## Background
A rental firm places bag-handling cells at feed mills, seed plants and building-material works, a season at a time. The hired crews now lift sacks off pallets by hand and empty them into hoppers. The firm wants a bag palletizing robot arm, complete with its stand and gripper. Operators change often and treat it roughly, and it moves to a new site about four times a year.

## Goals
- Carry 180 kg at the tool flange, with a reach of 3,195 mm from the vertical turning axis to the flange's centre.
- Take sacks of up to 50 kg and 150 mm thickness from pallets whose deck is 150 mm above the floor, in no fixed pattern, and drop them over hopper rims up to 2.0 m high.
- Move 400 sacks an hour, with a quarter turn between pallet and hopper.
- Let a fitter change any motor on site within an hour, from a small stock of spares.
- Cost no more than 40,000 euros to build, at 400 units a year.

## Constraints
- The whole unit weighs no more than 2,000 kg and takes no more than 1.5 m square of floor.
- The arm can be lifted by a truck with forks of 125 x 50 mm, 460 mm between centres.
- Sack dust and hosing-down are daily events: drives and electrics meet IP65.
- The firm's other grippers fit a flange to ISO 9409-1-160-6-M10.
- The control cabinet stands apart and is supplied with the cell, on 400 V three-phase. Each site has air at 6 bar.
- The maker is a machine builder. It won't buy permanent moulds or dies for a run of this size, and it has no furnace to harden light alloys.

The designer's answer:

### What 180 kg at 3.2 m asks of the joints
The payload hangs 2,845 mm beyond a shoulder that stands 350 mm out from the turning axis. It alone gives 180 x 9.81 x 2.845 = 5.0 kN m there. With the links and 50 kg of extras on the forearm I estimate 10.25 kN m.

For turning, the payload has 180 x 3.2² = 1,840 kg m². I double that for the arm. A peak of 12,250 N m then reaches 105°/s in about 0.55 s, so a quarter turn takes 1.4 s. At 400 sacks an hour each has 9 s, and two swings use 2.8 s of it.

### Five joints, and no levelling rods
A gantry would need a frame around pallet and hopper, to be rebuilt at each move. I choose a serial arm: turn (A1), shoulder (A2), elbow (A3), wrist tilt (A5) and tool turn (A6). Sacks always hang level, so a forearm roll would only add a drive far out on the arm.

Parallelogram rods could keep the flange level without a tilt drive. Their open joints would wear in sack dust, though, and they would compete for room with the harness. A5 levels the flange instead.

The links are 1,350 and 1,220 mm, and the wrist sets the flange 280 mm out. With the link arm at its lowest, 5° above level, the reach is 350 + 1,350 cos 5° + 1,220 + 280 = 3,195 mm.

### Taking the weight off the shoulder
The A2 drive is rated at 5.4 kN m, about half of what the stretched arm asks. A drive twice that size would bring a third kind of motor. A dead weight 0.6 m behind the shoulder would need 7,400 / (9.81 x 0.6) = 1,260 kg and break the mass limit.

A pulling cylinder does it between the column and an ear 207 mm from A2. Its 60 mm bore and 36 mm rod leave 1,810 mm², so 150 to 210 bar gives 27 to 38 kN. With the arm stretched its lever is 194 mm: 38 x 0.194 = 7.4 kN m. Two 0.95 litre gas accumulators keep the force this even over 252 mm of travel. A tension spring with the same force curve, 44 N/mm, would have to be strained by 610 mm before the stroke began; the pins are only 570 mm apart then.

### High enough for the hopper
A sack dropped over a 2.0 m rim needs the gripper's underside at about 2.25 m. The gripper is 787 mm long, so the flange must rise to 3.04 m. The arm lifts it at most 2,437 mm above its own foot, so standing on the floor it fails, and on a 600 mm stand it only just gets there, 1.6 m from the axis. On a pedestal of 1,100 mm it clears the rim out to about 2.7 m from the axis, and still reaches the last sack on a pallet out to 3.08 m.

The pedestal is a box of 8 mm laser-cut walls, welded between a 32 mm top and a 20 mm foot. The top is faced after welding. Plate costs less here than another large casting.

### Iron near the shoulder, aluminium near the sack
Base, column and link arm are ductile iron; forearm and wrist frame are A356. Every 100 kg saved at the forearm's middle saves about 1.9 kN m at the shoulder. All five are cored sand castings: 400 a year don't pay for dies, and weldments of these hollow shapes would take many hours each. Sand asks for 2° of draft, 3 mm of stock on machined faces and openings that hold the cores.

The link arm's waist is a box of 265 x 156 mm with walls of about 16 mm. Its rounded corners leave a section modulus of roughly 700,000 mm³. Even the shoulder's full 21 kN m (13.5 from the drive's peak, 7.4 from the cylinder) gives only 30 MPa there, where notched ductile iron bears about 120 in fatigue. The arch that lets the harness in at the shoulder is the weaker place. Its legs run into the cap with a 25 mm radius; the stress at that notch has to be worked out before release.

The aluminium stays as cast, since there is no furnace for it. The reducers' case screws therefore bite at least 2.5 diameters, and four 10 mm pins help the nine M10 screws at A5.

### Five drives from two motors
Bought cycloidal reducers carry each next link on their own main bearings, from one side. A1 to A3 share a 36 N m motor of 28 kg; A5 and A6 share one of 11 N m and 11 kg. Two spare motors cover the arm; each takes over the old one's pinion.

| Axis | Ratio | Holds, stretched | Rated | Peak |
|---|---|---|---|---|
| A1 | 198 | none | 4,900 N m | 12,250 N m |
| A2 | 200 | 2,840 N m after the cylinder | 5,400 | 13,500 |
| A3 | 179 | 3,960 | 4,900 | 12,250 |
| A5 | 126 | 780 | 1,110 | 3,060 |
| A6 | 86 | none | 757 | 2,270 |

The holding loads are estimates. A2's worst pose leaves about 4,550 N m to the drive. For A6, a 180 kg load of 1.2 x 1.0 m has 37 kg m², and reaching 242°/s in 0.2 s takes 780 N m.

A1 and A6 are hollow, so their motors stand 165 and 100.5 mm off the axis and drive a centre gear. Its wheel and sun are hobbed apart and pressed together: at A1 an 80 mm hob needs about 20 mm of run-out, which is all the space between their teeth.

### Lines through turning joints
Power, data and air enter at the rear of the base and rise through A1's 100 mm tube. They twist by 185° over 0.53 m, or 350° a metre, so torsion cable is needed. From the column they loop into the link arm, arch over the elbow and run in clamps along the forearm. At A6, which turns 350° each way, a rotary union with slip rings carries air and signals, and nothing twists.

The union would stand 18 + 12 = 30 mm proud of a flange 22 mm thick, in the way of the firm's other grippers. The flange is therefore 30 + 8 = 38 mm thicker, with a waist to save weight. The union ends above the 8 mm deep centring bore, and the flange turns it by two flats. That costs 4.7 kg and 38 mm of lift.

### Gripping a sack from above
Claws need room beside and under a sack, which a full layer doesn't give. A suction head with a foam skirt needs only the top. Its opening has 0.039 m², so 50 kg lifted at 2 g takes 981 / 0.039 = 25 kPa. A1's start also drags the sack sideways at 1.83 / 0.55 x 3.2 = 10.6 m/s², and its full speed outward at 1.83² x 3.2 = 10.7 m/s². Together that is 1.5 g and could fling it off; the grip test must set how hard A1 may start and how fast it may turn with a sack, at some cost in cycle time. The head gives way by 25 mm on springs when it lands. A 3D camera finds the sacks.

### Building, moving and service
The A1 reducer joins column and base. The link arm follows with its A2 reducer, then forearm, wrist and motors. The cylinder is pinned in empty with the link arm upright, and then charged. The gripper is screwed on as one unit, through its open rear end.

For a move, eight M24 bolts part the arm from the pedestal, and forks enter two tunnels in the base. Once the arm is propped, and the oil drained where the motor lies level, a motor leaves with its pinion after four screws. At A2 the link arm must first lean 10° back, where the cylinder pulls straight through the shoulder and can't turn it. If it is stuck elsewhere, the cylinder's pressure must be let off: stretched out without load, the arm weighs only 10.25 - 5.02 = 5.2 kN m, and the cylinder's 7.4 would throw it up. Recharging then counts toward the hour. Capped gauge cartridges let the fitter zero the axis again.

### Check against the brief
- **Payload 180 kg:** not shown yet, even with the payload's centre below the flange's. With all axes loaded the cables allow 18 A, so A2 gives 0.8 x 36 x 18 / 22.5 x 200 = 4,610 N m and A3 4,130. That is under a tenth above the estimated 4,550 and 3,960. The loads must be worked out from the parts' masses, or the motor cores must grow; the castings, above all the link arm's arch, are to be tested.
- **Reach 3,195 mm:** met.
- **Pallet and 2.0 m rim:** met, out to 3.08 and 2.7 m.
- **50 kg sacks:** to be tested, since porous paper leaks.
- **400 sacks an hour:** to be tested; at most 6.2 s remain for gripping, lifting and letting go.
- **Motor change in an hour:** to be tested; two kinds of motor.
- **2,000 kg:** met, at an estimated 1,800 kg.
- **Floor:** met, 1,280 mm square against 1,500. Eight M24 resin anchors, not in the model, must hold the pedestal at each site; their pull is still to be worked out.
- **Forks:** met for size, as the tunnels are 70 mm high and clear 154 mm in width; the folded arm's balance on them is to be tested.
- **IP65:** to be tested for motors, gear rooms, plugs, resolver box and the gripper's electrics. The castings' hollows are open and drained. The motor socket's terminals face the base's hollow and need a sealed cover, which isn't in the model yet.
- **Flange:** met, as the rotary union leaves the face and the centring bore's 8 mm free. A gripper that takes air or signals from it needs an opening in its middle for the lines.
- **Supplies:** met, as the motors are made for 400 V and the ejector for 6 bar.
- **40,000 euros:** not costed. Sand castings, the plate pedestal and the two shared motor sizes serve it.

Some weak spots stay open. The trunk cables work close to their limit of 360° a metre. Unless their maker confirms their life at 350°, their free length must grow or A1's range shrink. The buffers stop an overrun at teaching speed, but a runaway crushes them, and A6 has no hard stop. Halting the arm from full speed with 180 kg is missed. At A1 that takes 0.5 x 3,680 x 1.83² = 6.2 kJ plus the drive's push, and a 50 mm buffer squeezed by half would pass on 6,200 / 0.025 = 250 kN. Buffers and lugs must grow; their strokes, their forces and the castings behind them have to be worked out for each axis. These stops aren't yet in the model that follows, and they hold up its release. The 6 mm² motor cores bear only 18 A each if all five axes are loaded at once, so the controller's thermal model holds them to it. The wrist frame is reamed together with its A5 carrier, so the two are replaced as a pair.

design.py (build123d, millimetres) builds the pieces and their assembly, and ends with product, the parts list, where each made piece names the folder of its shop programs. Its other words: bodies: what moves as one, the first standing still; joins: how the copies of a body hold; joints: a tree, each at 0 in the pose drawn; stops: copies that meet at the end of a range; loops: pins that close a linkage; couples: gears, screws, belts and cables; followers: pushed along until they touch; springs: their two ends; order: each copy with the way it comes from, and how far; show: about six seconds of the product at work; stands: false if it is held, hung or bolted down; mounted: what a wall, door or bench holds; pushed: stays until it is moved on; yearly: how many are made in a year; spec: the ratings, loads, sizes and flows of such a product; drives: what moves each axis; tools: tool points with their payload; harnesses: wires and cables with their ends, holds and runs, cut to length; tolerances: datums, sizes and fits that matter, by piece. Part 1 of 4:

FILE: design.py
"""Five-axis bag palletizing robot (180 kg, 3,195 mm reach) on its pedestal, with a suction tool."""

import functools
import math
from collections import namedtuple
from types import SimpleNamespace as Sizes

from build123d import *


# ---------------------------------------------------------------- skeleton
PEDESTAL_W = 1100
PEDESTAL_H = 1100
SHOULDER = (350, 675)  # A2, out from A1 and up from the mounting face
LINK_L = 1350
FOREARM_L = 1220
WRIST_OUT = 280
WRIST_DROP = 288

YAW = -20  # the arm's heading from +x; A1 is 0 toward -y
A1 = YAW + 90
A2 = -97
A3 = 88
A5 = -A2 - A3  # keeps the flange level
A6 = -77
RANGES = {"A1": (-185, 185), "A2": (-140, -5), "A3": (0, 155), "A5": (-130, 35), "A6": (-350, 350)}
ZEROS = {"A1": -90, "A2": -130, "A3": 120, "A5": 0, "A6": 0}  # where each axis is zeroed

DRAFT = 2  # on all castings
CUT = Mode.SUBTRACT
PITCH = {3: 0.5, 4: 0.7, 5: 0.8, 6: 1, 8: 1.25, 10: 1.5, 12: 1.75, 16: 2, 20: 2.5, 24: 3}
CLEAR = {3: 3.4, 4: 4.5, 5: 5.5, 6: 6.6, 8: 9, 10: 11, 12: 13.5, 16: 17.5, 20: 22, 24: 25}
HEAD = {3: 5.5, 4: 7, 5: 8.5, 6: 10, 8: 13, 10: 16, 12: 18, 16: 24}  # ISO 4762
BONDED = {6: (6.7, 11, 1), 8: (8.7, 14, 1)}  # sealing washers
KEY = {3: 2.5, 4: 3, 5: 4, 6: 5, 8: 6, 10: 8, 12: 10, 16: 14}


# ---------------------------------------------------------------- sketches and features
def polar(r, angle, about=(0, 0)):
    return (about[0] + r * math.cos(math.radians(angle)), about[1] + r * math.sin(math.radians(angle)))


def ring(r, count, start=0, about=(0, 0)):
    return [polar(r, start + 360 * k / count, about) for k in range(count)]


def grid(xs, ys):
    return [(x, y) for x in xs for y in ys]


def oblong(x0, x1, y0, y1, r=0):
    return [(x0, y0, r), (x1, y0, r), (x1, y1, r), (x0, y1, r)]


def sector(r0, r1, a0, a1, about=(0, 0)):
    return [(*polar(r, angle, about), 5) for r, angle in ((r0, a0), (r1, a0), (r1, a1), (r0, a1))]


def curved_strip(r0, r1, a0, a1):
    """A sector whose long sides follow the circle."""
    half = abs(a1 - a0) / 2 - 4
    inner, outer = ((*polar(r / math.cos(math.radians(half)), (a0 + a1) / 2), r) for r in (r0, r1))
    start_in, start_out, end_out, end_in = sector(r0, r1, a0, a1)
    return [start_in, start_out, outer, end_out, end_in, inner]


def up(z, at=(0, 0)):
    """A face at height z that looks along +Z."""
    return Plane((*at, z), (1, 0, 0), (0, 0, 1))


def down(z, at=(0, 0)):
    """A face at height z that looks along -Z; its y runs against the piece's."""
    return Plane((*at, z), (1, 0, 0), (0, 0, -1))


def facing(origin, normal, x_dir=None):
    return Plane(origin, x_dir or ((0, 1, 0) if abs(normal[0]) == 1 else (1, 0, 0)), normal)


def outline(points, at=Plane.XY):
    """A closed sketch through (x, y) or (x, y, corner radius)."""
    if sum(p[0] * q[1] - p[1] * q[0] for p, q in zip(points, [*points[1:], points[0]])) < 0:
        points = points[::-1]
    spots, corners = [Vector(*p[:2]) for p in points], []
    for k, p in enumerate(spots):
        r = points[k][2] if len(points[k]) > 2 else 0
        a, b = (spots[k - 1] - p).normalized(), (spots[(k + 1) % len(spots)] - p).normalized()
        half = math.radians(a.get_angle(b)) / 2
        leg = r / math.tan(half)
        corners.append((p + a * leg, p + (a + b).normalized() * (r / math.sin(half) - r), p + b * leg) if r else (p,))
    edges = []
    for corner, after in zip(corners, corners[1:] + corners[:1]):
        if len(corner) == 3:
            edges.append(Edge.make_three_point_arc(*corner))
        if (after[0] - corner[-1]).length > 1e-6:
            edges.append(Edge.make_line(corner[-1], after[0]))
    return at * Face(Wire(edges))


def disc(d, at=Plane.XY, spot=(0, 0)):
    return at * Face(Wire.make_circle(d / 2, Plane((*spot, 0))))


def turned(profile, at=Plane.XY, mode=Mode.ADD):
    """Revolves (radius, height) about the normal of at."""
    return revolve(outline(profile, Plane(at.origin, at.x_dir, -at.y_dir)), Axis(at.origin, at.z_dir), mode=mode)


def raised(sketch, at, height, mode=Mode.ADD):
    """Extrudes an outline's points, or a diameter, from the face at."""
    return extrude(outline(sketch, at) if isinstance(sketch, list) else disc(sketch, at), height, dir=at.z_dir, mode=mode)


def lug(sketch, at, height, edge=0, draft=DRAFT):
    """A cast boss, pad or print: it narrows from the face at, and its far edge is rounded."""
    with BuildPart() as boss:
        extrude(outline(sketch) if isinstance(sketch, list) else disc(sketch), height, taper=draft)
        if edge:
            fillet(boss.faces().sort_by(Axis.Z)[-1].edges(), edge)
    return at.location * boss.part


def parted(sketch, z0, mid, z1, edge=0, at=(0, 0)):
    """A cast form that is drafted both ways from the parting at mid."""
    with BuildPart() as form:
        mid += 0.2
        add(lug(sketch, up(mid, at), z1 - mid, edge))
        add(lug(sketch, up(mid, at), mid - z0, edge).mirror(up(mid)))
    return form.part


def section(x, y0, y1, z0, z1, r0, r1, crown, slant, mid):
    """A casting's outline across X: y0 to y1 wide at the parting, z0 to z1 thick, corners r0 and r1, faces crowned."""
    edges, half = [], (y1 - y0) / 2
    for z, r, ya, yb in ((z1, r1, y1, y0), (z0, r0, y0, y1)):
        way, inward, high = math.copysign(1, z - mid), math.copysign(1, yb - ya), abs(z - mid)
        lean, rise = min(math.tan(math.radians(DRAFT)) * high * slant, 0.6 * half), crown * half
        side, across = 0.9 * math.tanh(1.2 * r / (high - rise)), 0.85 * math.tanh(1.3 * r * slant / (half - lean))
        peak, flanks = Vector(x, (ya + yb) / 2, z + 0.3 * way * rise), []
        for y, toward in ((ya, inward), (yb, -inward)):
            foot, corner = Vector(x, y, mid), Vector(x, y + toward * lean, z - way * rise)
            below, beside = (foot - corner) * side, (peak - corner) * across
            flanks.append([foot, corner + below, corner + below * 0.35, corner + beside * 0.35, corner + beside])
        edges.append(Edge.make_bspline([*flanks[0], peak, *flanks[1][::-1]], [0, 0, 0, *range(9), 8, 8, 8], 3))
    return Face(Wire(edges))


def even(rows, count=36):
    """Rows at even steps, on curves that pass through the given ones and never overshoot them."""
    steps = [math.hypot(b[0] - a[0], max(abs(v - u) for u, v in zip(a[1:5], b[1:5]))) for a, b in zip(rows, rows[1:])]
    rates = [[(v - u) / h for u, v in zip(a, b)] for a, b, h in zip(rows, rows[1:], steps)]
    inner = ([2 * p * q / (p + q) if p * q > 0 else 0 for p, q in zip(a, b)] for a, b in zip(rates, rates[1:]))
    slopes, out = [rates[0], *inner, rates[-1]], []
    for i in range(count):
        s, k = i * sum(steps) / (count - 1), 0
        while k < len(steps) - 1 and s > steps[k]:
            s, k = s - steps[k], k + 1
        t, h = s / steps[k], steps[k]
        out.append([(1 + 2 * t) * (1 - t) ** 2 * a + t * (1 - t) ** 2 * h * p + t * t * (3 - 2 * t) * b + t * t * (t - 1) * h * q
                    for a, b, p, q in zip(rows[k], rows[k + 1], slopes[k], slopes[k + 1])])
    return out


def barrel(row, way, z1=None):
    """Rows that close a link round the joint at this row; its upper face may fall to z1 at the tip."""
    x, y0, y1, low, high, r0, r1, crown = row
    y, r, rows = (y0 + y1) / 2, (y1 - y0) / 2, []
    for angle in (78, 66, 54, 42, 32, 23, 14, 6):
        dx, dy = polar(r, angle)
        drop0, drop1 = (c * max(1 - math.sqrt((r - dx) / c), 0) ** 2 for c in (r0, r1))
        top = high + ((z1 or high) - high) * (dx / r)
        rows.append((x + way * dx, y - dy, y + dy, low + drop0, top - drop1, r0 - drop0, r1 - drop1, crown, r / dy))
    return rows[::way]


def lofted(rows, mid, spans=7):
    """Lofts a casting's body, span by span. rows: (x, y from, y to, z from, z to, lower corner, upper corner, crown)."""
    cuts = [section(*row, mid) for row in even([(*row, 1)[:9] for row in rows], 6 * spans + 1)]
    lengths = [loft(cuts[k:k + 7], mode=Mode.PRIVATE) for k in range(0, 6 * spans, 6)]
    add(Solid(Shell([cuts[0], *(face for length in lengths for face in length.faces().filter_by(GeomType.BSPLINE)), cuts[-1]])))


def flute(start, end, d, side):
    """A round hollow in a bulging face, which runs out at start and end."""
    way = Vector(end) - Vector(start)
    raised(d, Plane(Vector(start) + Vector(0, 0, side * d / 2) - way * 0.1, (-way.Y, way.X, 0), way), 1.2 * way.length, CUT)


def gear_outline(module, teeth, at, shift=0, backlash=0.1, phase=0, over=0):
    """Involute teeth of 20 degrees, 2.25 modules deep; a tooth stands at the angle phase."""
    pitch_r, pressure = module * teeth / 2, math.radians(20)
    base_r, tip_r, root_r = pitch_r * math.cos(pressure), pitch_r + module * (1 + shift) + over, pitch_r - module * (1.25 - shift)
    thick = module * (math.pi / 2 + 2 * shift * math.tan(pressure)) - backlash

    def half(r):
        roll = math.acos(min(base_r / r, 1))
        return math.degrees(thick / (2 * pitch_r) + math.tan(pressure) - pressure - math.tan(roll) + roll)

    foot_r = max(base_r, root_r)
    radii, edges = (foot_r, 0.6 * foot_r + 0.4 * tip_r, tip_r), []
    for k in range(teeth):
        a, step = phase + 360 * k / teeth, 360 / teeth
        for way in (-1, 1):
            edges.append(Edge.make_three_point_arc(*(polar(r, a + way * half(r)) for r in radii)))
            if foot_r > root_r:
                edges.append(Edge.make_line(polar(root_r, a + way * half(foot_r)), polar(foot_r, a + way * half(foot_r))))
        edges.append(Edge.make_line(polar(tip_r, a - half(tip_r)), polar(tip_r, a + half(tip_r))))
        edges.append(Edge.make_line(polar(root_r, a + half(foot_r)), polar(root_r, a + step - half(foot_r))))
    return at * Face(Wire(edges))


# A pattern of holes in a face. kind: "drill" or "ream" through, "blind", "dowel" (reamed, blind), "tap" or "tap through".
# sink: (diameter, depth) of a counterbore.
Holes = namedtuple("Holes", "name face spots d depth kind sink pitch", defaults=("drill", None, None))
# A milled round seat, d across, with its floor on the face, cut from high above it. bare: the diameter of an opening in its floor.
# lead: the height of a fit's chamfered mouth. span: it is drawn out by so much along the face's x.
Seat = namedtuple("Seat", "name face d high bare lead span", defaults=(0, 0, 0))
CENTRE = [(0, 0)]
LEAD_IN = 0.8
EDGE_BREAK = 0.4
SEAT_PLAY, SPIGOT_PLAY = 0.02, 0.02  # motors and reducers: H7 seats on h6 spigots
EASY_PLAY = 0.12  # in the two large seats that centre no gear
PILOT_DEPTH = 6
CORD = 3  # O-rings
SQUEEZED = 0.8  # what is left of a cord's or a gasket's thickness; they are drawn free


def places(holes, lift=0):
    """Where each screw of a pattern bears."""
    return [holes.face.location * Pos(*spot, lift - (holes.sink[1] if holes.sink else 0)) for spot in holes.spots]


def hole_profile(holes):
    r, depth = holes.d / 2, holes.depth
    if holes.kind == "tap":
        pitch = holes.pitch or PITCH[holes.d]
        core, floor = r - pitch / 2, depth + 2 * pitch
        end = [(r, -depth), (core, -depth), (core, -floor), (0, -floor - 0.6 * core)]
    else:
        end = [(r, -depth), (0, -depth - 0.6 * r * (holes.kind in ("blind", "dowel")))]
    mouth = [(holes.sink[0] / 2, 0), (holes.sink[0] / 2, -holes.sink[1]), (r, -holes.sink[1])] if holes.sink else [(r, 0)]
    return [(0, 0), *mouth, *end]


def cutters(feature):
    if isinstance(feature, Holes):
        tool = turned(hole_profile(feature), mode=Mode.PRIVATE)
        return [feature.face.location * Pos(*spot) * tool for spot in feature.spots]
    r, lead, span = feature.d / 2, feature.lead, feature.span / 2
    if lead:
        return [turned([(0, 0), (r, 0), (r, lead - LEAD_IN), (r + LEAD_IN, lead), (0, lead)], feature.face, Mode.PRIVATE)]
    return [raised(oblong(-r - span, r + span, -r, r, r) if span else feature.d, feature.face, feature.high, Mode.PRIVATE)]


def machine(*features):
    """Cuts seats and patterns of holes into the piece that is being built."""
    add([tool for feature in features for tool in cutters(feature)], mode=CUT)


def bush(bore, outside, length, z=0, edge=0.5):
    """A plain ring with broken edges: bearings, bushes, spacers and washers."""
    with BuildPart() as part:
        turned(oblong(bore / 2, outside / 2, z, z + length))
        if edge:
            chamfer(part.edges().filter_by(GeomType.CIRCLE), edge)
    return part.part


def split_ring(bore, outside, length, gap):
    with BuildPart() as part:
        add(bush(bore, outside, length, edge=0))
        raised(oblong(0, outside, -gap / 2, gap / 2), up(0), length, CUT)
    return part.part


# ---------------------------------------------------------------- drive sizes
# Two-stage cycloidal reducers. z runs from the carrier's face through the case to the planets. Insides
# bolts: (count, radius, thread). Sun and planet teeth add up to a multiple of 3, so the three cranks are alike.
GEARS = {
    "A1": Sizes(case_r=205, flange_r=243, flange=(47, 75), carrier_r=190, bore_r=58, hub=30, bearing=24, disc=24, length=130,
                pins=60, pin_r=185, pin_d=12, throw=2.2, module=2.5, sun=63, planet=36, shift=0, width=16, crank=(30, 55),
                case_bolts=(20, 225, 16), carrier_bolts=(16, 100, 16), rated=4900),
    "A2": Sizes(case_r=160, flange_r=185, flange=(40, 68), carrier_r=146, bore_r=30, hub=22, bearing=20, disc=22.8, length=112,
                pins=40, pin_r=130, pin_d=12, throw=2.4, module=2, sun=12, planet=60, shift=0.3, width=14, crank=(30, 55),
                case_bolts=(24, 173, 12), carrier_bolts=(24, 135, 12), rated=5400),
    "A3": Sizes(case_r=134, flange_r=160, flange=(36, 60), carrier_r=118, bore_r=21, hub=22, bearing=18, disc=21.5, length=105,
                pins=40, pin_r=110, pin_d=10, throw=2, module=2, sun=11, planet=49, shift=0.4, width=12, crank=(25, 47),
                case_bolts=(16, 147, 12), carrier_bolts=(18, 92, 12), rated=4900),
    "A5": Sizes(case_r=84, flange_r=102, flange=(26, 44), carrier_r=70, bore_r=14, hub=18, bearing=12, disc=12, length=70,
                pins=40, pin_r=67, pin_d=6, throw=1.2, module=1.25, sun=13, planet=41, shift=0.3, width=10, crank=(15, 30),
                case_bolts=(12, 93, 8), carrier_bolts=(9, 41, 10), rated=1225),
    "A6": Sizes(case_r=105, flange_r=123, flange=(22, 38), carrier_r=92, bore_r=33.5, hub=16, bearing=12, disc=13, length=70,
                pins=52, pin_r=90, pin_d=6, throw=1.2, module=1.5, sun=56, planet=28, shift=0, width=10, crank=(15, 30),
                case_bolts=(12, 114, 8), carrier_bolts=(12, 62, 8), rated=980),
}
# Servo motors with IEC 60072 flanges and DIN 6885 keys. z runs from the flange's face to the resolver.
MOTORS = {
    "Large": Sizes(side=192, corner=120, flange=16, body=222, cap=(150, 270), pilot=(180, 4), bolt_r=107.5, bolt=12, screw=35,
                   shaft=(32, 50), key=(10, 3, 32), tip=8, sleeve=50, seal=(50, 68, 8), bearing=(40, 80, 18), stator=(104, 164, 44, 160),
                   brake=(124, 38), sockets=((-22, 152), (22, 194)), plug=40, o_ring=(175, 2.5), kg=28,
                   name="AC servo motor 400 V 5.7 kW, 36 Nm and 22.5 A at standstill, flange FF215, with 24 V brake and resolver"),
    "Small": Sizes(side=126, corner=78, flange=12, body=186, cap=(96, 222), pilot=(110, 3.5), bolt_r=65, bolt=8, screw=25,
                   shaft=(19, 30), key=(6, 2.5, 16), tip=6, sleeve=35, seal=(35, 52, 7), bearing=(25, 52, 15), stator=(60, 102, 38, 126),
                   brake=(80, 30), sockets=((-15, 120), (15, 162)), plug=23, o_ring=(104, 3), kg=11,
                   name="AC servo motor 400 V 2.3 kW, 11 Nm and 7.5 A at standstill, flange FF130, with 24 V brake and resolver"),
}
MOTOR_OF = {"A1": "Large", "A2": "Large", "A3": "Large", "A5": "Small", "A6": "Small"}
# The spur stage that sets the motor beside a hollow axis
SPURS = {
    "A1": Sizes(module=2.5, pinion=20, wheel=112, z=(168, 190), tube=(100, 110, 236), shoulder=162, bearing=(110, 140, 16), ring=(107, 118, 1.5),
                seal=(110, 130, 12), o_ring=(111, 3)),
    "A6": Sizes(module=1.5, pinion=32, wheel=102, z=(97, 113), tube=(60, 65, 148), shoulder=99, bearing=(65, 80, 7), ring=(63, 70, 1),
                seal=(65, 80, 8), o_ring=(63, 2.5)),
}
CASE_SCREW_L = {"A1": 55, "A2": 50, "A3": 55, "A5": 40, "A6": 40}  # 1.7 diameters of thread in iron, 2.5 in aluminium
CARRIER_SCREW_L = {"A1": 55, "A2": 45, "A3": 45, "A5": 45, "A6": 25}


def bolt_ring(bolts):
    count, radius, _ = bolts
    return ring(radius, count, 180 / count)


def case_taps(axis, face):
    bolts, (f0, f1) = GEARS[axis].case_bolts, GEARS[axis].flange
    return Holes(f"{axis} case screws", face, bolt_ring(bolts), bolts[2], CASE_SCREW_L[axis] - (f1 - f0) + 4, "tap")


def carrier_holes(axis, face, depth, sink=None):
    bolts = GEARS[axis].carrier_bolts
    return Holes(f"{axis} carrier screws", face, bolt_ring(bolts), CLEAR[bolts[2]], depth, "drill", sink)


def motor_taps(axis, face):
    motor = MOTORS[MOTOR_OF[axis]]
    return Holes(f"{axis} motor screws", face, ring(motor.bolt_r, 4, 45), motor.bolt, motor.screw - motor.flange + 3, "tap")


def motor_seats(axis, face, bore, wall, sealed=True):
    """The motor's pilot bore, the seat of the input seal and the way for the pinion."""
    motor = MOTORS[MOTOR_OF[axis]]
    seal = motor.seal[2] + 3 if sealed else 0
    return [Seat(f"{axis} motor pilot", face.offset(-PILOT_DEPTH), motor.pilot[0] + SEAT_PLAY, PILOT_DEPTH, lead=PILOT_DEPTH),
            *[Seat(f"{axis} input seal", face.offset(-PILOT_DEPTH - seal), motor.seal[1], seal, lead=seal)] * sealed,
            Seat(f"{axis} pinion way", face.offset(-wall), bore, wall - PILOT_DEPTH - seal)]


FACE_RINGS = {"A2": 66, "A5": 46}  # bores of the O-rings that keep the oil off the carriers' screw holes


def face_ring_seat(axis, face):
    return Seat(f"{axis} face O-ring", face.offset(-SQUEEZED * CORD), FACE_RINGS[axis] + 2 * CORD, SQUEEZED * CORD)


def oil_port(face, depth):
    return Holes("oil port M16x1.5", face, CENTRE, 16, depth, "tap through", pitch=1.5)


# The upright reducers drain through a port in the carrier's face, beside the output seal
DRAINS = {"A1": Sizes(r=180, angle=-90, d=8, o_ring=(10, 2)), "A6": Sizes(r=86, angle=120, d=5, o_ring=(6, 1.5))}


def drain_way(axis, z, depth):
    """The O-ring's seat and the hole under that port, in the face at height z."""
    drain = DRAINS[axis]
    (bore, cord), spot = drain.o_ring, polar(drain.r, drain.angle)
    return [Seat("drain O-ring", up(z - SQUEEZED * cord, spot), bore + 2 * cord, SQUEEZED * cord), Holes("oil drain", up(z), [spot], drain.d, depth, "blind")]


def radial(about, r, angle, z):
    """A face that looks outward from a joint's hub."""
    return Plane((*polar(r, angle, about), z), (0, 0, 1), (*polar(1, angle), 0))


def upright(y, at=(0, 0), way=1):
    """A level face of a piece that is drawn from the side; at is (x, z)."""
    return Plane((at[0], y, at[1]), (1, 0, 0), (0, way, 0))


def spun(face, angle):
    return Plane(face.location * Rot(0, 0, angle))


# The bores pinch the conduits, which measure 47.8 and 30.9 over their ribs.
CLAMP = Sizes(length=112, width=30, half=28, screws=[(-47, 0), (47, 0)], bores=[(-13, 47), (25, 16)])
END_CLAMP = Sizes(**{**vars(CLAMP), "bores": [(-13, 30)]})


def clamp_pad(face, rise, less=0):
    return lug(oblong(less - 62, 62 - less, less - 20, 20 - less, 14), face.offset(-rise), rise + 2, 1)


def clamp_seat(face, less=0):
    return [Seat("clamp pad", face, 44 - 2 * less, 3, span=100 - 3 * less), Holes("clamp screws", face, CLAMP.screws, 8, 16, "tap")]


def stud_seat(name, face, d, thread, high):
    """A spot face and a thread for a buffer, a tie mount or an earth screw."""
    return [Seat(name, face, d, high), Holes(name, face, CENTRE, thread, 2 * thread - 2, "tap")]


# Zeroing: a cartridge on one link points at the joint's axis, and the other link carries a notch pin. The probe pushes the cartridge's
# gauge pin onto it while the axis creeps past
GAUGE = Sizes(t=16, screws=[(-14, 0), (14, 0)], high=44, low=14, proud=6, gap=1, nose=18)
GAUGE_OFF = GAUGE.proud + GAUGE.gap + GAUGE.nose + GAUGE.t / 2  # from the face that bears the notch pin to the middle of the holder
NOTCH_D, NOTCH_L = 8, 18


def gauge_pad(face, rise):
    """The holder's pad; the face's y looks at the joint's axis."""
    return lug(oblong(-22, 22, -11, 11, 8), face.offset(-rise), rise + 2, 1)


def gauge_seat(face):
    return [Seat("gauge holder", face, 24, 3, span=26), Holes("gauge holder", face, GAUGE.screws, 6, 14, "tap")]


def notch_hole(face):
    return Holes("notch pin", face.offset(2), CENTRE, NOTCH_D, NOTCH_L - GAUGE.proud + 3, "dowel")


STOCK = 3  # left on the castings' machined faces
TOOLING_D = 8.5  # holes by which a casting is screwed to the machine's table; they stay in it

# ---------------------------------------------------------------- base (front toward -y)
FOOT_W = 830
FOOT_T = 28
BASE_H = 205
BASE_CONE = (432, 366, 192)  # radius at the foot, radius and height of the shoulder
BASE_SIDE = 328
TUNNEL = (140, 306, 104, 174)  # fork tunnels: x from, to, z from, to
TOWER_H = 330
# The trailing stop: the column's lug swings the lever's peg aside, and at 186 degrees the lever lands on a buffer
STOP_PIN = (0, 366)
STOP_Z = 226
STOP_SWING = 39
STOP = Sizes(length=105, hub=20, tip=15, pin=25, spacer=6, arm=44, high=97, lug=335, buffer=50)
STOP_FLANK = STOP_SWING - math.degrees(math.asin((STOP.hub - STOP.tip) / STOP.length))  # the way that the swung lever's flank looks
STOP_BUFFER = polar(STOP.hub + STOP.buffer / 2, STOP_FLANK, polar(56, STOP_FLANK - 90, STOP_PIN))
A1_BUFFERS = [up(STOP_Z, (side * STOP_BUFFER[0], STOP_BUFFER[1])) for side in (-1, 1)]
STOP_POCKET = [(-140, 290, 4), (140, 290, 4), (140, 312, 4), (84, 332, 10), (6, 384, 6), (-6, 384, 6), (-84, 332, 10), (-140, 312, 4)]
ANCHORS = [polar(460, corner + side) for corner in (45, 135, 225, 315) for side in (-8, 8)]
DOWELS = [polar(460, 45), polar(460, 225)]
PANEL = Plane(Pos(0, FOOT_W / 2, -STOCK) * Rot(DRAFT - 90, 0, 0) * Pos(0, -122) * Rot(0, 0, 180))
PANEL_SCREWS = grid((-92, 92), (-70, 0, 70))
BASE_CLAMP = down(106, (0, 180))
BASE_EARTH = up(216, (98, 254))  # for the cabinet's 16 mm2 protective conductor
TRUNK = Sizes(length=84, width=24, half=26, screws=[(-31, 0), (31, 0)], bores=[(0, 39)])

BASE_ANCHORS = Holes("anchor bolts", up(FOOT_T + 2), ANCHORS, CLEAR[24], FOOT_T + 2, sink=(46, 3))
BASE_CARRIER = carrier_holes("A1", down(171), BASE_H - 171, (28, 4))
STOP_COVER_TAPS = Holes("stop cover screws", up(TOWER_H), grid((-98, 98), (385,)), 12, 22, "tap")
STOP_COVER_PINS = Holes("stop cover pins", up(TOWER_H), grid((-46, 46), (387,)), 12, 19, "dowel")
BASE_OIL = Holes("oil plug M16x1.5", facing((0, -226, 186), (0, -1, 0)), CENTRE, 16, 22, "tap", pitch=1.5)
BASE_UNDER = [*[Seat("foot", spun(down(0, polar(436, corner)), 90 - corner), 140, STOCK, span=220) for corner in (45, 135, 225, 315)], BASE_CARRIER]
BASE_TOP = [
    Seat("room for the case", up(221), 418, 12, bare=372),
    Seat("A1 carrier", up(BASE_H), 2 * GEARS["A1"].carrier_r + EASY_PLAY, 16, bare=156, lead=16),
    Seat("tower top", up(TOWER_H, (0, 360)), 108, STOCK, span=200),
    BASE_ANCHORS, STOP_COVER_TAPS, STOP_COVER_PINS, *drain_way("A1", BASE_H, 20),
    Holes("locating pins", up(FOOT_T + 2), DOWELS, 20.1, FOOT_T + 2, "ream"),
    *stud_seat("earth screw", BASE_EARTH, 26, 8, 5),
]
BASE_STOP = [Seat("stop spacer", up(STOP_Z, STOP_PIN), 40, 3), Holes("stop pin", up(STOP_Z), [STOP_PIN], STOP.pin, 25, "dowel"),
             *[feature for face in A1_BUFFERS for feature in stud_seat("A1 buffer", face, STOP.buffer + 1, 10, 3)]]
BASE_REAR = [Holes("panel screws", PANEL, PANEL_SCREWS, 6, 14, "tap"), Holes("trunk clamp screws", BASE_CLAMP, TRUNK.screws, 8, 16, "tap")]
BASE_FRONT = [BASE_OIL, Holes("oil drain", BASE_OIL.face, CENTRE, 10, 48, "blind")]


@functools.cache
def base_form():
    foot_r, top_r, top = BASE_CONE
    half = FOOT_W / 2
    corner = [(half - 5, 150, 200), (half, 215, 200), (half, 290, 50), (290, half, 50), (215, half, 200), (150, half - 5, 200)]
    plan = [(*polar(math.hypot(x, y), math.degrees(math.atan2(y, x)) + turn), r) for turn in (0, 90, 180, 270) for x, y, r in corner]
    with BuildPart() as form:
        turned([(0, 10), (foot_r + 6, 10), (top_r, top, 24), (0, top + 6)])
        flanks = [(-BASE_SIDE - 14, 0), (BASE_SIDE + 14, 0), (BASE_SIDE, top - 2, 20), (0, top + 30), (-BASE_SIDE, top - 2, 20)]
        extrude(outline(flanks, Plane.XZ), FOOT_W, both=True, mode=Mode.INTERSECT)
        extrude(outline([(-408, 0), (408, 0), (332, 230), (-332, 230)], Plane.YZ), FOOT_W, both=True, mode=Mode.INTERSECT)
        raised([(-100, 102, 16), (100, 102, 16), (124, 230), (-124, 230)], Plane.XZ.offset(150), 300, CUT)  # scoop
        turned([(0, 12), (230, 12), (222, 232, 3), (188, 232), (186, BASE_H + STOCK), (0, BASE_H + STOCK)])  # neck
        add(lug(plan, up(-STOCK), FOOT_T + STOCK + 2, 7))
        add(lug(oblong(-127, 127, 226, half, 14), up(-STOCK), 222, 5))  # connector housing
        with BuildPart() as tower:
            add(lug(oblong(-119, 119, 314, half - 8, 14), up(200), TOWER_H + STOCK - 200, 2))
            for room, spot in ((STOP_POCKET, (0, 0)), (2 * STOP.hub + 4, STOP_PIN), *((STOP.buffer + 2, tuple(face.origin)[:2]) for face in A1_BUFFERS)):
                add(lug(room, up(STOP_Z + 2, spot), 110, draft=-DRAFT), mode=CUT)
    return form.part


@functools.cache
def base_cores():
    """The hollow underside with the cable way from the connectors to A1, and the two fork tunnels."""
    x0, x1, z0, z1 = TUNNEL
    with BuildPart() as hollow:
        turned([(0, -60), (412, -60), (414, 0), (408, FOOT_T), (388, z0 - 14, 10), (0, z0 - 14)])
        add(parted(oblong(-324, 324, -366, 366, 20), -70, -STOCK, 120), mode=Mode.INTERSECT)
        for relief in (oblong(-450, 450, -205, 205, 10), oblong(-204, 204, -450, 450, 10)):
            add(parted(relief, -40, -STOCK, 9))
        add(lug(oblong(-128, 128, -190, 190, 120), up(60), 111, 6))
        turned([(0, 150), (82, 150), (78, 270), (0, 270)])
        add(lug(oblong(-124, 124, 60, 324, 30), up(62), 108, 6))
        raised(oblong(-76, 76, 56, 186, 16), facing((0, 150, 0), (0, -1, 0)), -290)
        raised(oblong(-46, 46, -18, 18, 8), BASE_CLAMP, -96, CUT)
    tunnels = []
    for side in (-1, 1):
        with BuildPart() as tunnel:
            mouth = [(side * (x0 + 12), z0, 16), (side * (x1 + 8), z0, 16), (side * x1, z1, 22), (side * x0, z1, 14)]
            extrude(outline(mouth, Plane.XZ), 404, both=True)
        tunnels.append(tunnel.part)
    return [hollow.part, *tunnels]


def make_base():
    with BuildPart() as base:
        add(base_form())
        for core in base_cores():
            add(core, mode=CUT)
        machine(*BASE_UNDER, *BASE_TOP, *BASE_STOP, *BASE_REAR)
        for hole in BASE_FRONT:
            machine(hole)
    return base.part


# ---------------------------------------------------------------- column
# Column, link arm, forearm and wrist are drawn from the right side: X forward, Y up, Z to the robot's right.
RING_Y = BASE_H + GEARS["A1"].flange[1]
RING_R = GEARS["A1"].flange_r
HUB_R = 235
COLUMN_H = 928  # the top of the lifting lug
A2_FACE = 30  # the A2 carrier's face
HUB_FACE = 52
PIVOT = (-425, 633)  # the counterbalance's rear pin
PIVOT_FACE = 204
A1_OFFSET = SPURS["A1"].module * (SPURS["A1"].pinion + SPURS["A1"].wheel) / 2
A1_MOTOR = spun(upright(490, (-A1_OFFSET, 0)), 90)
A2_MOTOR = spun(down(0, SHOULDER), 180)
MOTOR_PAD = oblong(-98, 98, -98, 98, 46)
TUBE_SEAL = upright(417, way=-1)
COLUMN_HUB = (SHOULDER[0], SHOULDER[1] - HUB_R, SHOULDER[1] + HUB_R, -96, 72, 60, 10, 0.01)
COLUMN_ROWS = [
    (-448, 588, 678, -138, 172, 20, 20, 0.02),
    (-408, 548, 694, -146, 174, 24, 22, 0.02),
    (-330, 476, 698, -162, 176, 28, 24, 0.02),
    (-230, 402, 700, -176, 178, 32, 26, 0.02),
    (-110, 374, 712, -180, 172, 34, 28, 0.02),
    (10, 372, 752, -172, 146, 38, 30, 0.02),
    (120, 376, 826, -148, 122, 50, 30, 0.02),
    (230, 396, 884, -118, 98, 60, 20, 0.01),
    (290, 416, 903, -104, 84, 60, 14, 0.01),
    COLUMN_HUB, *barrel(COLUMN_HUB, 1),
]
TUB_ROWS = [  # the room inside
    (-452, 604, 664, -118, 136, 16, 16, 0.02), (-404, 566, 680, -132, 140, 16, 16, 0.02), (-325, 493, 684, -148, 161, 18, 16, 0.02),
    (-240, 434, 686, -161, 163, 20, 16, 0.02), (-110, 424, 698, -166, 158, 20, 16, 0.02), (10, 424, 736, -158, 131, 26, 18, 0.02),
    (120, 424, 808, -133, 106, 38, 18, 0.02), (230, 426, 866, -103, 80, 48, 14, 0.01), (300, 444, 886, -88, 66, 48, 12, 0.01),
]
COLUMN_CLAMP = Plane((-344, 468, 128), (-1, 1, 0), (-1, -1, 0))
TOP_CLAMP = Plane((0, 728, 0), (1, 0, -1), (-1, 0, -1)).offset(-TRUNK.half)
BOX_FACE = Plane((-404, 458, -72), (0, 0, 1), (-1, 0, 0))
BOX_SCREWS = grid((-62, -22), (26, 56))
# Each buffer is squeezed between the next link's finger and a cast abutment; its stud only keeps it there
A2_STOPS = ((22, 1), (-147, -1))  # angle, and the side of the abutment
A2_BUFFERS = [up(HUB_FACE - 2, polar(214, angle, SHOULDER)) for angle, _ in A2_STOPS]
COLUMN_TIE = down(-164, (70, 700))
FINGER_R = 220  # the link arm's stop finger
A2_GAUGE = spun(up(HUB_FACE - 2, polar(FINGER_R + GAUGE_OFF, 0, SHOULDER)), 90)
STOP_COVER_T = 12
BAND_PADS = (90, 229)  # above the scallops; the right one bears the notch pin
A1_NOTCH = facing((0, TOWER_H + STOP_COVER_T + GAUGE.low, RING_R + 6), (0, 0, 1))
COLUMN_OIL = [oil_port(upright(436, (-40, 188)), 36), oil_port(upright(436, (40, -188)), 36)]
COLUMN_CARRIER = carrier_holes("A2", down(0, SHOULDER), A2_FACE)
# Water leaves by the lowest points of the tub, of the pocket behind the A1 motor and of the shoulder hub
COLUMN_DRAINS = [Holes("drain", upright(388, way=-1), [(224, 128)], 12, 64), Holes("drain", upright(430, way=-1), [(SHOULDER[0], 0)], 12, 34),
                 Holes("drain, square to the rear slope", facing((-283, 430, 0), (*polar(1, -127), 0), (0, 0, 1)), CENTRE, 12, 22)]
COLUMN_TOOLING = [Holes("tooling holes", upright(484), grid((-296,), (-100, 100)), TOOLING_D, 54),
                  Holes("tooling hole", upright(682, way=-1), [(596, -20)], TOOLING_D, 82)]
COLUMN_EYES = [Holes("lashing hole", up(32), [(142, 902)], TOOLING_D, 64), Holes("tooling holes", up(180), [(-200, 630), (-40, 560)], TOOLING_D, 42),
               Holes("tooling hole", up(HUB_FACE), [(586, 744)], TOOLING_D, 98)]
COLUMN_UNDER = [
    Seat("A1 flange", upright(RING_Y, way=-1), 2 * RING_R + 12, STOCK, bare=398),
    Seat("A1 case", upright(RING_Y + 57, way=-1), 2 * GEARS["A1"].case_r + SEAT_PLAY, 57, bare=396, lead=57),
    case_taps("A1", upright(RING_Y, way=-1)),
]
COLUMN_DECK = [
    Seat("deck", upright(405, way=-1), 140, 2), Seat("tube seal", TUBE_SEAL, 130, 12, lead=12), Seat("tube way", upright(438, way=-1), 112, 21),
]
COLUMN_TOP = [
    Seat("A1 motor", A1_MOTOR, 250, STOCK), *motor_seats("A1", A1_MOTOR, 62, 30, sealed=False), motor_taps("A1", A1_MOTOR),
    *COLUMN_OIL,
]
COLUMN_RIGHT = [
    Seat("room for the case screws", up(A2_FACE + 8, SHOULDER), 376, 16, bare=280),
    Seat("A2 face", up(A2_FACE, SHOULDER), 280, STOCK), Seat("A2 carrier", up(A2_FACE, SHOULDER), 2 * GEARS["A2"].carrier_r + SEAT_PLAY, 8, bare=278, lead=8),
    face_ring_seat("A2", up(A2_FACE, SHOULDER)),
    Seat("pivot face", up(PIVOT_FACE, PIVOT), 140, STOCK), Seat("pivot pin", up(PIVOT_FACE - 56, PIVOT), 50, 56, lead=56),
    *[feature for face in A2_BUFFERS for feature in stud_seat("A2 buffer", face, 42, 10, 4)], *gauge_seat(A2_GAUGE),
]
COLUMN_LEFT = [
    Seat("A2 motor", A2_MOTOR, 292, STOCK), *motor_seats("A2", A2_MOTOR, 56, A2_FACE + 1), motor_taps("A2", A2_MOTOR), COLUMN_CARRIER,
    *stud_seat("tie mount", COLUMN_TIE, 34, 8, 3),
]
COLUMN_REAR = [
    Holes("clamp screws", COLUMN_CLAMP, CLAMP.screws, 8, 16, "tap"), Holes("box screws", BOX_FACE, BOX_SCREWS, 6, 14, "tap"),
    Holes("trunk clamp screws", TOP_CLAMP, TRUNK.screws, 8, 16, "tap"), notch_hole(A1_NOTCH),
]


@functools.cache
def column_form():
    band = RING_Y + 46
    scallop = ((RING_R, -4.3, 3), (RING_R - 24, -4.3, 9), (RING_R - 24, 4.3, 9), (RING_R, 4.3, 3))
    scalloped = [(*polar(r, 18 * k + angle), corner) for k in range(20) for r, angle, corner in scallop if k or r == RING_R]
    with BuildPart() as form:
        lofted(COLUMN_ROWS, 0)
        turned([(0, band), (RING_R + 2, band), (RING_R + 2, 410, 50), (150, 446), (0, 446)], spun(upright(0), 45))
        raised(scalloped, upright(RING_Y - STOCK), band - RING_Y + STOCK)
        add(parted([(70, 390, 12), (215, 394, 60), (322, 422, 12), (322, 468, 8), (70, 468, 8)], -60, 0, 168, 8))  # gusset
        sweep_room = [(84, 960), (84, 610, 120), (180, 449, 130), (640, 449), (640, 960)]
        add(lug(sweep_room, up(HUB_FACE), 200, draft=-DRAFT), mode=CUT)
        add(parted(140, -154, 0, PIVOT_FACE + STOCK, 10, PIVOT))  # rear beam
        add(lug(84, down(-146, PIVOT), 12, draft=-45), mode=CUT)  # its dished left end
        add(parted([(150, 820, 10), (260, 860, 10), (190, COLUMN_H, 24), (100, COLUMN_H, 24)], -30, 0, 30, 7))  # lifting lug
        add(parted([(520, 830, 10), (520, 676, 10), (614, 690, 12), (610, 740, 40)], -44, 0, HUB_FACE - 1, 5))  # front lug
        add(lug(30, COLUMN_TIE.offset(-26), 28, 1))
        turned([(0, STOCK), (158, STOCK, 4), (167, 170), (0, 170)], down(0, SHOULDER), CUT)  # motor well
        turned([(0, A2_FACE + STOCK), (141, A2_FACE + STOCK), (142, 41), (182, 41), (184, 70), (0, 70)], up(0, SHOULDER), CUT)
        raised([(226, -38), (246, -38, 10), (276, -20, 30), (STOP.lug, -20, 5), (STOP.lug, 20, 5), (276, 20, 30), (246, 38, 10), (226, 38)],
               upright(RING_Y + 3), 42)  # A1 stop
        for x, z in (polar(1, angle) for angle in BAND_PADS):
            add(lug(oblong(-68, 68, -34, 34, 24), Plane((0, band + 38, 0), (z, 0, -x), (x, 0, z)).offset(RING_R - 12), 18, draft=45))
        add(parted(oblong(560, 617, SHOULDER[1] - 25, SHOULDER[1] + 25, 8), -8, 0, HUB_FACE - 4, 2))
        add(gauge_pad(A2_GAUGE, 8))
        for angle, side in A2_STOPS:
            add(lug(sector(198, 229, angle + 6 * side, angle + 21 * side, SHOULDER), up(HUB_FACE - 4), 42, 3))
    return form.part


@functools.cache
def column_cores():
    """The tub with its mouth and two windows, and the gear room under its deck."""
    with BuildPart() as tub:
        lofted(TUB_ROWS, 0, 4)
        turned([(160, -70), (214, -70, 34), (218, 40), (160, 40)], up(0, SHOULDER))
        raised([(68, 960), (68, 380), (700, 380), (700, 960)], up(28), 200, CUT)
        turned([(0, -200), (180, -200), (174, 60), (0, 60)], up(0, SHOULDER), CUT)
        raised([(50, 420), (200, 420, 6), (200, 436, 6), (150, 470), (68, 600), (50, 600)], up(0), 98)
        raised(oblong(86, 236, 419, 437, 7), up(4), 144)
        add(parted(oblong(-350, 44, 620, 880, 22), -149, 0, 112, 10))
        raised(MOTOR_PAD, A1_MOTOR.offset(-90), 90 + STOCK, CUT)
        turned([(0, 410), (74, 410), (70, 436, 4), (0, 436)], upright(0), CUT)  # a collar keeps water off the tube's seal
        raised(oblong(-44, 44, -14, 14, 6), TOP_CLAMP, -76, CUT)  # bracket for the trunk clamp
        for at in places(COLUMN_TOOLING[0]):
            raised(20, Plane(at), -30, CUT)  # flat bosses start the drill square
        add(lug([(-330, -664, 20), (-20, -484, 22), (62, -664, 22)], down(-120), 110))
        add(lug(48, down(-100, PIVOT), 90))  # core hole in the beam
        raised(oblong(-34, 84, -56, 84, 22), Plane((-306, 524, 0), (-1, 1, 0), (-1, -1, 0)), 72)  # cable window
    with BuildPart() as gear_room:
        turned([(0, 230), (201, 230), (201, 340, 6), (224, 356, 10), (224, 404, 14), (0, 404)], upright(0))
        add(lug([(-52, -60, 48), (76, -78, 30), (76, 78, 30), (-52, 60, 48)], upright(400, (-A1_OFFSET, 0)), 62, 10))
        add(lug(oblong(-84, 0, -54, 54, 30), upright(430, (-A1_OFFSET, 0)), 42, 8))
    return [tub.part, gear_room.part]


@functools.cache
def column_pads():
    """Pads on the rear slope, which a core forms: for the resolver box and for the cable clamp."""
    with BuildPart() as rib:
        raised([(-404, 470, 5), (-284, 456), (-372, 545), (-404, 575)], up(-146), 66)
    return [rib.part, lug(oblong(-60, 60, -18, 18, 10), COLUMN_CLAMP.offset(-26), 26, 2)]


def make_column():
    with BuildPart() as column:
        add(column_form())
        for pad in column_pads():
            add(pad)
        for core in column_cores():
            add(core, mode=CUT)
        machine(*COLUMN_UNDER, *COLUMN_DECK, *COLUMN_TOP, *COLUMN_RIGHT, *COLUMN_LEFT, *COLUMN_REAR, *COLUMN_DRAINS, *COLUMN_TOOLING, *COLUMN_EYES)
    return column.part


# ---------------------------------------------------------------- link arm (origin on A2, Y to the rear)
LINK_MID = 246
LINK_WALL = 16
LINK_FACE = A2_FACE + GEARS["A2"].flange[1]
CAP_Z = 185
ARCH_BLEND = 25  # runs the legs of the shoulder arch into the cap
A3_FACE = 205  # the A3 carrier's face
EAR = (26, 205)  # the counterbalance's front pin
EAR_FACE = 312
BALANCER_Z = 250
LINK_FOOT = (0, -198, 198, 104, 304, 10, 30, 0.01)
LINK_HEAD = (LINK_L, -148, 148, 212, 318, 16, 24, 0.02)
LINK_SHANK = [
    (130, -195, 199, 112, 318, 22, 30, 0.02),
    (290, -176, 184, 160, 336, 36, 30, 0.04),
    (500, -150, 158, 188, 354, 46, 30, 0.05),
    (800, -130, 135, 210, 366, 48, 30, 0.05),
    (1100, -136, 138, 215, 362, 36, 30, 0.04),
    (1230, -144, 144, 213, 348, 24, 28, 0.03),
]
LINK_ROWS = [*barrel(LINK_FOOT, -1), LINK_FOOT, *LINK_SHANK, LINK_HEAD, *barrel(LINK_HEAD, 1, 272)]
FLUTES = [((340, 24, 341.6), (1040, 20, 365), 70), ((430, 86, 345.6), (1020, 72, 362), 46)]  # from, to, diameter of the hollow
LINK_BOSSES = [(632, -44, 370), (484, -46, 362), (622, 116, 361), (488, 124, 354)]
STUD_SPACER = (8.4, 18, 25)  # stands on the last boss
CORE_HOLE = (890, 0)
LINK_CLAMP = spun(up(216, (44, -10)), 90)
ELBOW_CLAMP = spun(up(240, (1227, 0)), 90)
A2_NOTCH = radial((0, 0), FINGER_R, ZEROS["A2"], A2_GAUGE.origin.Z + GAUGE.high)
A3_GAUGE_R, A3_GAUGE_ANGLE = 222, 1
A3_GAUGE = spun(up(156, polar(A3_GAUGE_R, A3_GAUGE_ANGLE)), A3_GAUGE_ANGLE + 90)  # on the forearm
A3_NOTCH = radial((LINK_L, 0), A3_GAUGE_R - GAUGE_OFF, A3_GAUGE_ANGLE - ZEROS["A3"], A3_GAUGE.origin.Z + GAUGE.high)
LINK_EARTH = up(199, (6, -96))
LINK_OIL = [oil_port(radial((0, 0), 200, angle, 154), 58) for angle in (160, 275)]
LINK_CARRIER = carrier_holes("A3", up(238, (LINK_L, 0)), 238 - A3_FACE, (22, 3))
EAR_TAPS = Holes("pin screws", up(EAR_FACE, EAR), ring(27, 4, 45), 6, 14, "tap")
LINK_TOOLING = [Holes("tooling holes", up(240, (LINK_L, 0)), grid((20, 46), (-24, 0, 24)), TOOLING_D, 40),
                Holes("drains", up(200), [polar(212, 214), polar(212, 240)], TOOLING_D, 72),
                Holes("tooling holes", up(316), [(74, 219), (98, 209)], TOOLING_D, 108)]
LINK_INNER = [
    Seat("A2 flange", down(LINK_FACE), 380, STOCK, bare=306),
    Seat("A2 case", down(LINK_FACE + 45), 2 * GEARS["A2"].case_r + EASY_PLAY, 45, bare=306, lead=45),
    Seat("A3 rim", down(A3_FACE - 6, (LINK_L, 0)), 270, STOCK, bare=226),
    Seat("A3 carrier", down(A3_FACE, (LINK_L, 0)), 2 * GEARS["A3"].carrier_r + SEAT_PLAY, 6, bare=130, lead=6),
    case_taps("A2", down(LINK_FACE)), notch_hole(A2_NOTCH), notch_hole(A3_NOTCH),
]
LINK_OUTER = [
    Seat("ear face", up(EAR_FACE, EAR), 76, 5), Seat("ear pin", up(EAR_FACE - 104, EAR), 35.1, 104, lead=104), EAR_TAPS,
    LINK_CARRIER, *clamp_seat(LINK_CLAMP), *clamp_seat(ELBOW_CLAMP, 5), *stud_seat("earth screw", LINK_EARTH, 30, 8, 5),
    *[Holes("accessory thread", up(z), [(x, y)], 8, 12, "tap") for x, y, z in LINK_BOSSES],
]


@functools.cache
def link_form():
    nose = [(*polar(170, 200), 4), (*polar(230, 212), 8), (*polar(230, 242), 8), (*polar(170, 254), 4)]
    finger = [(*polar(192, 216), 4), (*polar(FINGER_R, 218), 6), (*polar(FINGER_R + 0.5, 229), 60), (*polar(FINGER_R, 236), 6), (*polar(192, 238), 4), (*polar(193, 227), 60)]
    with BuildPart() as form:
        lofted(LINK_ROWS, LINK_MID)
        for start, end, d in FLUTES:
            flute(start, end, d, 1)
        add(lug([(246, -58, 8), (246, 84, 8), (182, 70, 40), (182, -44, 40)], up(320), 20, draft=-25), mode=CUT)  # label recesses
        add(lug(oblong(1062, 1102, -44, 62, 10), up(356), 16, draft=-25), mode=CUT)
        for x, y, z in LINK_BOSSES:
            add(lug(28, up(z - 24, (x, y)), 24, 3, 5))
        add(lug(380, down(170), 170 - LINK_FACE + STOCK))  # shoulder hub
        turned([(0, 90), (157, 90), (154, 166, 8), (40, 168), (20, 178), (0, 178)], mode=CUT)  # gear room
        add(parted(nose, 134, CAP_Z + 14, CAP_Z + 20))
        add(lug(finger, up(140), 78).mirror(up(140)))  # meets the A2 buffers
        turned([(0, 236), (130, 236), (128, 196), (115, 196), (114, 202), (68, 202), (66, 209), (0, 209)], up(0, (LINK_L, 0)))  # elbow flange
        add(parted([(-30, 130, 10), (-30, 278, 54), (250, 160, 10)], 210, LINK_MID, EAR_FACE + STOCK, 7))  # ear
        add(parted(oblong(LINK_L + 130, LINK_L + 149, -26, 26, 3), LINK_MID - 13, LINK_MID, LINK_MID + 13))  # gate pad
        add(lug(oblong(1088, 1144, -55, -7, 10), down(236), 80, 6))  # meets the A3 buffers
        add(lug(30, down(228, (1066, -82)), 34, 3, 5))
        add(Pos(LINK_L, 0) * Rot(0, 0, -46) * parted(oblong(136, 166, -20, 20, 8), 224, LINK_MID, LINK_MID + 16, 3))  # crown lug
        notch_lug = parted(oblong(146, A3_GAUGE_R - GAUGE_OFF + 1.6, -17, 17, 6), 188, LINK_MID, LINK_MID + 12, 3)
        add(Pos(LINK_L, 0) * Rot(0, 0, A3_GAUGE_ANGLE - ZEROS["A3"]) * notch_lug)
    return form.part


@functools.cache
def link_cores():
    """One long core, with prints in the shoulder arch, the elbow mouth and the hole of the inner face."""
    rows = [(x, y0 + LINK_WALL, y1 - LINK_WALL, z0 + LINK_WALL, z1 - LINK_WALL, 30, 20, crown)
            for x, y0, y1, z0, z1, _, _, crown in [LINK_FOOT, *LINK_SHANK[:-1]]] + [(1270, -104, 104, 240, 320, 24, 20, 0.02)]
    arch = [(-250, -250, 30), (-60, -250, 30), (30, -170, 60), (84, -100, 90), (98, 30, 110), (10, 136, 30), (-27, 142, 10), (-27, 250, 30), (-250, 250, 30)]
    mouth = [(1196, -50, 30), (1280, -120, 110), (LINK_L + 120, -120, 118), (LINK_L + 120, 120, 118), (1280, 120, 110), (1196, 50, 30)]
    fork = [(-70, 112, 8), (40, 142, 40), (100, 200, 20), (200, 290, 8), (-70, 290, 8)]
    with BuildPart() as core:
        lofted(rows, 272, 4)
        turned([(0, 90), (192, 90), (188, CAP_Z + 3, 16), (0, CAP_Z + 3)], mode=CUT)  # the wall of the gear room
        add(parted(arch, CAP_Z, LINK_MID, 370, ARCH_BLEND))
        add(parted(mouth, 238, LINK_MID, 410))
        raised(fork, up(BALANCER_Z - 21), 42)
        add(lug(52, down(260, CORE_HOLE), 100))
        turned([(0, 180), (140, 180), (124, 199, 30), (0, 209)], mode=CUT)  # the cap's dome, and its rib to the nose
        add(lug([(*polar(96, 227 + side * 14), 14) for side in (1, -1)] + [(*polar(200, 227 + side * 9), 14) for side in (-1, 1)], up(CAP_Z - 2), 20, 3, 20), mode=CUT)
        add([clamp_pad(LINK_CLAMP, 34), clamp_pad(ELBOW_CLAMP, 14, 5)], mode=CUT)
    return [core.part]


def make_link_arm():
    with BuildPart() as link:
        add(link_form())
        add(link_cores(), mode=CUT)
        machine(*LINK_INNER, *LINK_OUTER, *LINK_OIL, *LINK_TOOLING)
    return link.part


# ---------------------------------------------------------------- forearm (origin on A3)
FOREARM_MID = 94
FOREARM_WALL = 13
ELBOW_FACE = A3_FACE - GEARS["A3"].flange[1]
TIP = (FOREARM_L, 0)
TIP_FACE = GEARS["A5"].flange[1]
ELBOW_BOSS, TIP_BOSS = Sizes(d=324, high=35), Sizes(d=210, high=36)  # under the flanges of the A3 and A5 cases
A3_MOTOR = spun(down(-22), -90)
FOREARM_ROOT = (0, -182, 166, -26, 138, 40, 12, 0.01)
FOREARM_TIP = (FOREARM_L, -114, 114, 50, 178, 8, 40, 0.02)

FOREARM_SHANK = [
    (160, -166, 152, -26, 132, 36, 20, 0.03),
    (380, -128, 132, -12, 128, 26, 20, 0.04),
    (700, -104, 112, 28, 164, 20, 20, 0.04),
    (950, -98, 102, 60, 198, 16, 20, 0.04),
    (1090, -106, 108, 56, 202, 12, 28, 0.03),
]
FOREARM_ROWS = [*barrel(FOREARM_ROOT, -1), FOREARM_ROOT, *FOREARM_SHANK, FOREARM_TIP, *barrel(FOREARM_TIP, 1, 140)]
CREASE = ((130, 20, -26), (600, 10, 14), 50)
FOREARM_PRINTS = [(550, -28, 146), (1000, -46, 200)]  # core holes
FOREARM_CLAMPS = [spun(up(z, (x, y)), turn) for x, y, z, turn in ((290, 72, 140, 70), (500, 44, 156, 88), (1044, 28, 199, 90))]
A3_STOPS, A5_STOPS = ((160, -1), (-19, 1)), ((134, 1), (226, -1))
A3_BUFFERS = [up(ELBOW_FACE - 4, polar(236, angle)) for angle, _ in A3_STOPS]
A5_BUFFERS = [down(48, polar(124, angle, TIP)) for angle, _ in A5_STOPS]
WRIST_HUB_R = 110
A5_GAUGE = spun(down(GAUGE.high, polar(WRIST_HUB_R + GAUGE_OFF, 180, TIP)), -90)
FOREARM_OIL = [*[oil_port(radial((0, 0), r, angle, 66), 84) for r, angle in ((172, 100), (188, 260))],
               oil_port(radial(TIP, 118, 60, 102), 50), oil_port(up(164, (1196, -50)), 40)]
FOREARM_TOOLING = [Holes("tooling hole", up(128), [(-196, 10), (-200, 60), (-138, 122)], TOOLING_D, 60),
                   Holes("drains", up(90), [(x, y) for x, y, _ in FOREARM_PRINTS], TOOLING_D, 95)]
FOREARM_RIGHT = [
    Seat("A3 flange", up(ELBOW_FACE), 330, STOCK, bare=256),
    Seat("A3 case", up(ELBOW_FACE - 46), 2 * GEARS["A3"].case_r + SEAT_PLAY, 46, bare=256, lead=46), case_taps("A3", up(ELBOW_FACE)),
    *[feature for face in FOREARM_CLAMPS for feature in clamp_seat(face)],
    *[feature for face in A3_BUFFERS for feature in stud_seat("A3 buffer", face, 42, 10, 3)],
    *gauge_seat(A3_GAUGE),
    Seat("oil plug", FOREARM_OIL[3].face, 40, 26),
    *[Seat("core plug", up(z - 8, (x, y)), 44, 12, bare=36) for x, y, z in FOREARM_PRINTS],
]
FOREARM_LEFT = [
    Seat("A3 motor", A3_MOTOR, 250, 6), *motor_seats("A3", A3_MOTOR, 56, 42), motor_taps("A3", A3_MOTOR),
    Seat("A5 flange", down(TIP_FACE, TIP), 216, STOCK, bare=156),
    Seat("A5 case", down(TIP_FACE + 27, TIP), 2 * GEARS["A5"].case_r + SEAT_PLAY, 27, bare=156, lead=27), case_taps("A5", down(TIP_FACE, TIP)),
    *[feature for face in A5_BUFFERS for feature in stud_seat("A5 buffer", face, 32, 8, 3)],
    *gauge_seat(A5_GAUGE),
]


@functools.cache
def forearm_form():
    tail = [(-50, 150, 12), (-176, 132, 30), (-246, 152, 16), (-246, 20, 20), (-180, -16, 40), (-110, -110, 12)]
    with BuildPart() as form:
        lofted(FOREARM_ROWS, FOREARM_MID)
        flute(*CREASE, -1)
        add(parted(tail, 76, FOREARM_MID, 127, 7))
        add(parted(oblong(180, 212, 132, 176, 9), 30, FOREARM_MID, 108, 3))  # lug ahead of the motor
        add(lug(ELBOW_BOSS.d, up(ELBOW_FACE - ELBOW_BOSS.high), ELBOW_BOSS.high + STOCK))
        add(lug(TIP_BOSS.d, down(TIP_FACE + TIP_BOSS.high, TIP), TIP_BOSS.high + STOCK))
        for face in FOREARM_CLAMPS:
            add(clamp_pad(face, 26))
        for faces, d in ((A3_BUFFERS, 41), (A5_BUFFERS, 31)):
            for face in faces:
                add(lug(d, face.offset(-24), 26, 1))
        (rear, _), (front, _) = A3_STOPS
        add(lug([(*polar(190, rear - 5.4), 5), (*polar(260, rear - 5.4), 5), (-219, 141, 5), (-176, 129, 30), (-150, 130, 5)], up(118), 63, 2))
        add(lug(sector(204, 258, front + 5.4, front + 13.4), up(118), 63, 2))
        add(lug(sector(202, 248, front + 9, front + 29), up(118), 35, 2))  # backs the front abutment
        add([gauge_pad(A3_GAUGE, 8), gauge_pad(A5_GAUGE, 20)])
        for angle, side in A5_STOPS:
            add(lug(curved_strip(111, 140, angle + 8 * side, angle + 30 * side), down(62, TIP), 42, 3))  # abutments
    return form.part


@functools.cache
def forearm_cores():
    """The hollow shank on two prints, and the gear rooms of A3 and A5"""
    wall = FOREARM_WALL
    rows = [(x + 12, y0 + wall, y1 - wall, z0 + wall, z1 - wall, 22, 16, crown) for x, y0, y1, z0, z1, _, _, crown in FOREARM_SHANK]
    with BuildPart() as shank:
        lofted([(80, -160, 145, -12, 120, 26, 16, 0.02), *rows, (1152, -92, 93, 70, 176, 22, 22, 0.03)], FOREARM_MID, 4)
        turned([(0, 40), (109, 40), (109, 130, 30), (68, 160), (0, 160)], up(0, TIP), CUT)
        raised(326, up(-40), 200, CUT)
        for x, y, z in FOREARM_PRINTS:
            add(lug(40, up(z - 40, (x, y)), 90))
        for face in FOREARM_CLAMPS:
            raised(oblong(-64, 80, -16, 16, 12), face, -30, CUT)
        for face in (A3_BUFFERS[1], *A5_BUFFERS):
            raised(36, face.offset(-8), -26, CUT)
        raised(oblong(150, 262, -66, 44, 12), up(104), 26, CUT)  # a thicker wall under the front abutment
    with BuildPart() as elbow:
        turned([(0, 6), (44, 6, 4), (50, -2, 4), (146, -2, 30), (148, 84, 10), (131, 94), (131, ELBOW_FACE + 6), (129, 210), (0, 210)])
        add([lug(30, up(-6, spot), 18, 4) for spot in ring(MOTORS["Large"].bolt_r, 4, 45)], mode=CUT)
    with BuildPart() as tip:
        turned([(0, -20), (79, -20), (81, TIP_FACE - 6), (81, 76), (96, 86, 6), (96, 124, 20), (64, 146, 14), (0, 146)], up(0, TIP))
    return [shank.part, elbow.part, tip.part]


def make_forearm():
    with BuildPart() as arm:
        add(forearm_form())
        for core in forearm_cores():
            add(core, mode=CUT)
        machine(*FOREARM_RIGHT, *FOREARM_LEFT, *FOREARM_OIL, *FOREARM_TOOLING)
        flanges = [arm.faces().filter_by(Axis.Z).filter_by_position(Axis.Z, z - 0.1, z + 0.1).sort_by(SortBy.AREA)[-1] for z in (ELBOW_FACE, TIP_FACE)]
        chamfer([face.outer_wire().edge() for face in flanges], EDGE_BREAK)
    return arm.part


# ---------------------------------------------------------------- wrist frame (origin on A5)
FLANGE_R, FLANGE_T = 100, 60
A6_FACE = FLANGE_T - WRIST_DROP  # the A6 carrier's face
DRUM = (WRIST_OUT, 0)
DRUM_R = 128
DRUM_Y = A6_FACE + GEARS["A6"].flange[1]
DECK_Y = -75
A6_OFFSET = SPURS["A6"].module * (SPURS["A6"].pinion + SPURS["A6"].wheel) / 2
A5_MOTOR = spun(down(-45), -60)
A6_MOTOR = upright(DECK_Y, (WRIST_OUT, -A6_OFFSET))
WRIST_ROWS = [
    *barrel((0, -WRIST_HUB_R, WRIST_HUB_R, -56, 9, 12, 3, 0.005), -1),
    (0, -118, WRIST_HUB_R, -56, 9, 12, 3, 0.005),
    (60, -150, 92, -58, 9, 12, 3, 0.005),
    (115, -172, 24, -72, 9, 14, 3, 0.005),
    (175, -182, -56, -102, 9, 14, 3, 0.005),
    (250, -182, -100, -140, 9, 14, 3, 0.005),
]
WRIST_CLAMP = spun(upright(-92, (200, 102)), 158)
A5_NOTCH = radial((0, 0), WRIST_HUB_R, 180 + ZEROS["A5"], 0)
A6_GAUGE = spun(upright(DRUM_Y, (WRIST_OUT - FLANGE_R - GAUGE_OFF, 0), -1), -90)
UNION_TAPS = Holes("rotary union", upright(DECK_Y, DRUM), [(-52, 0), (52, 0)], 6, 15, "tap")
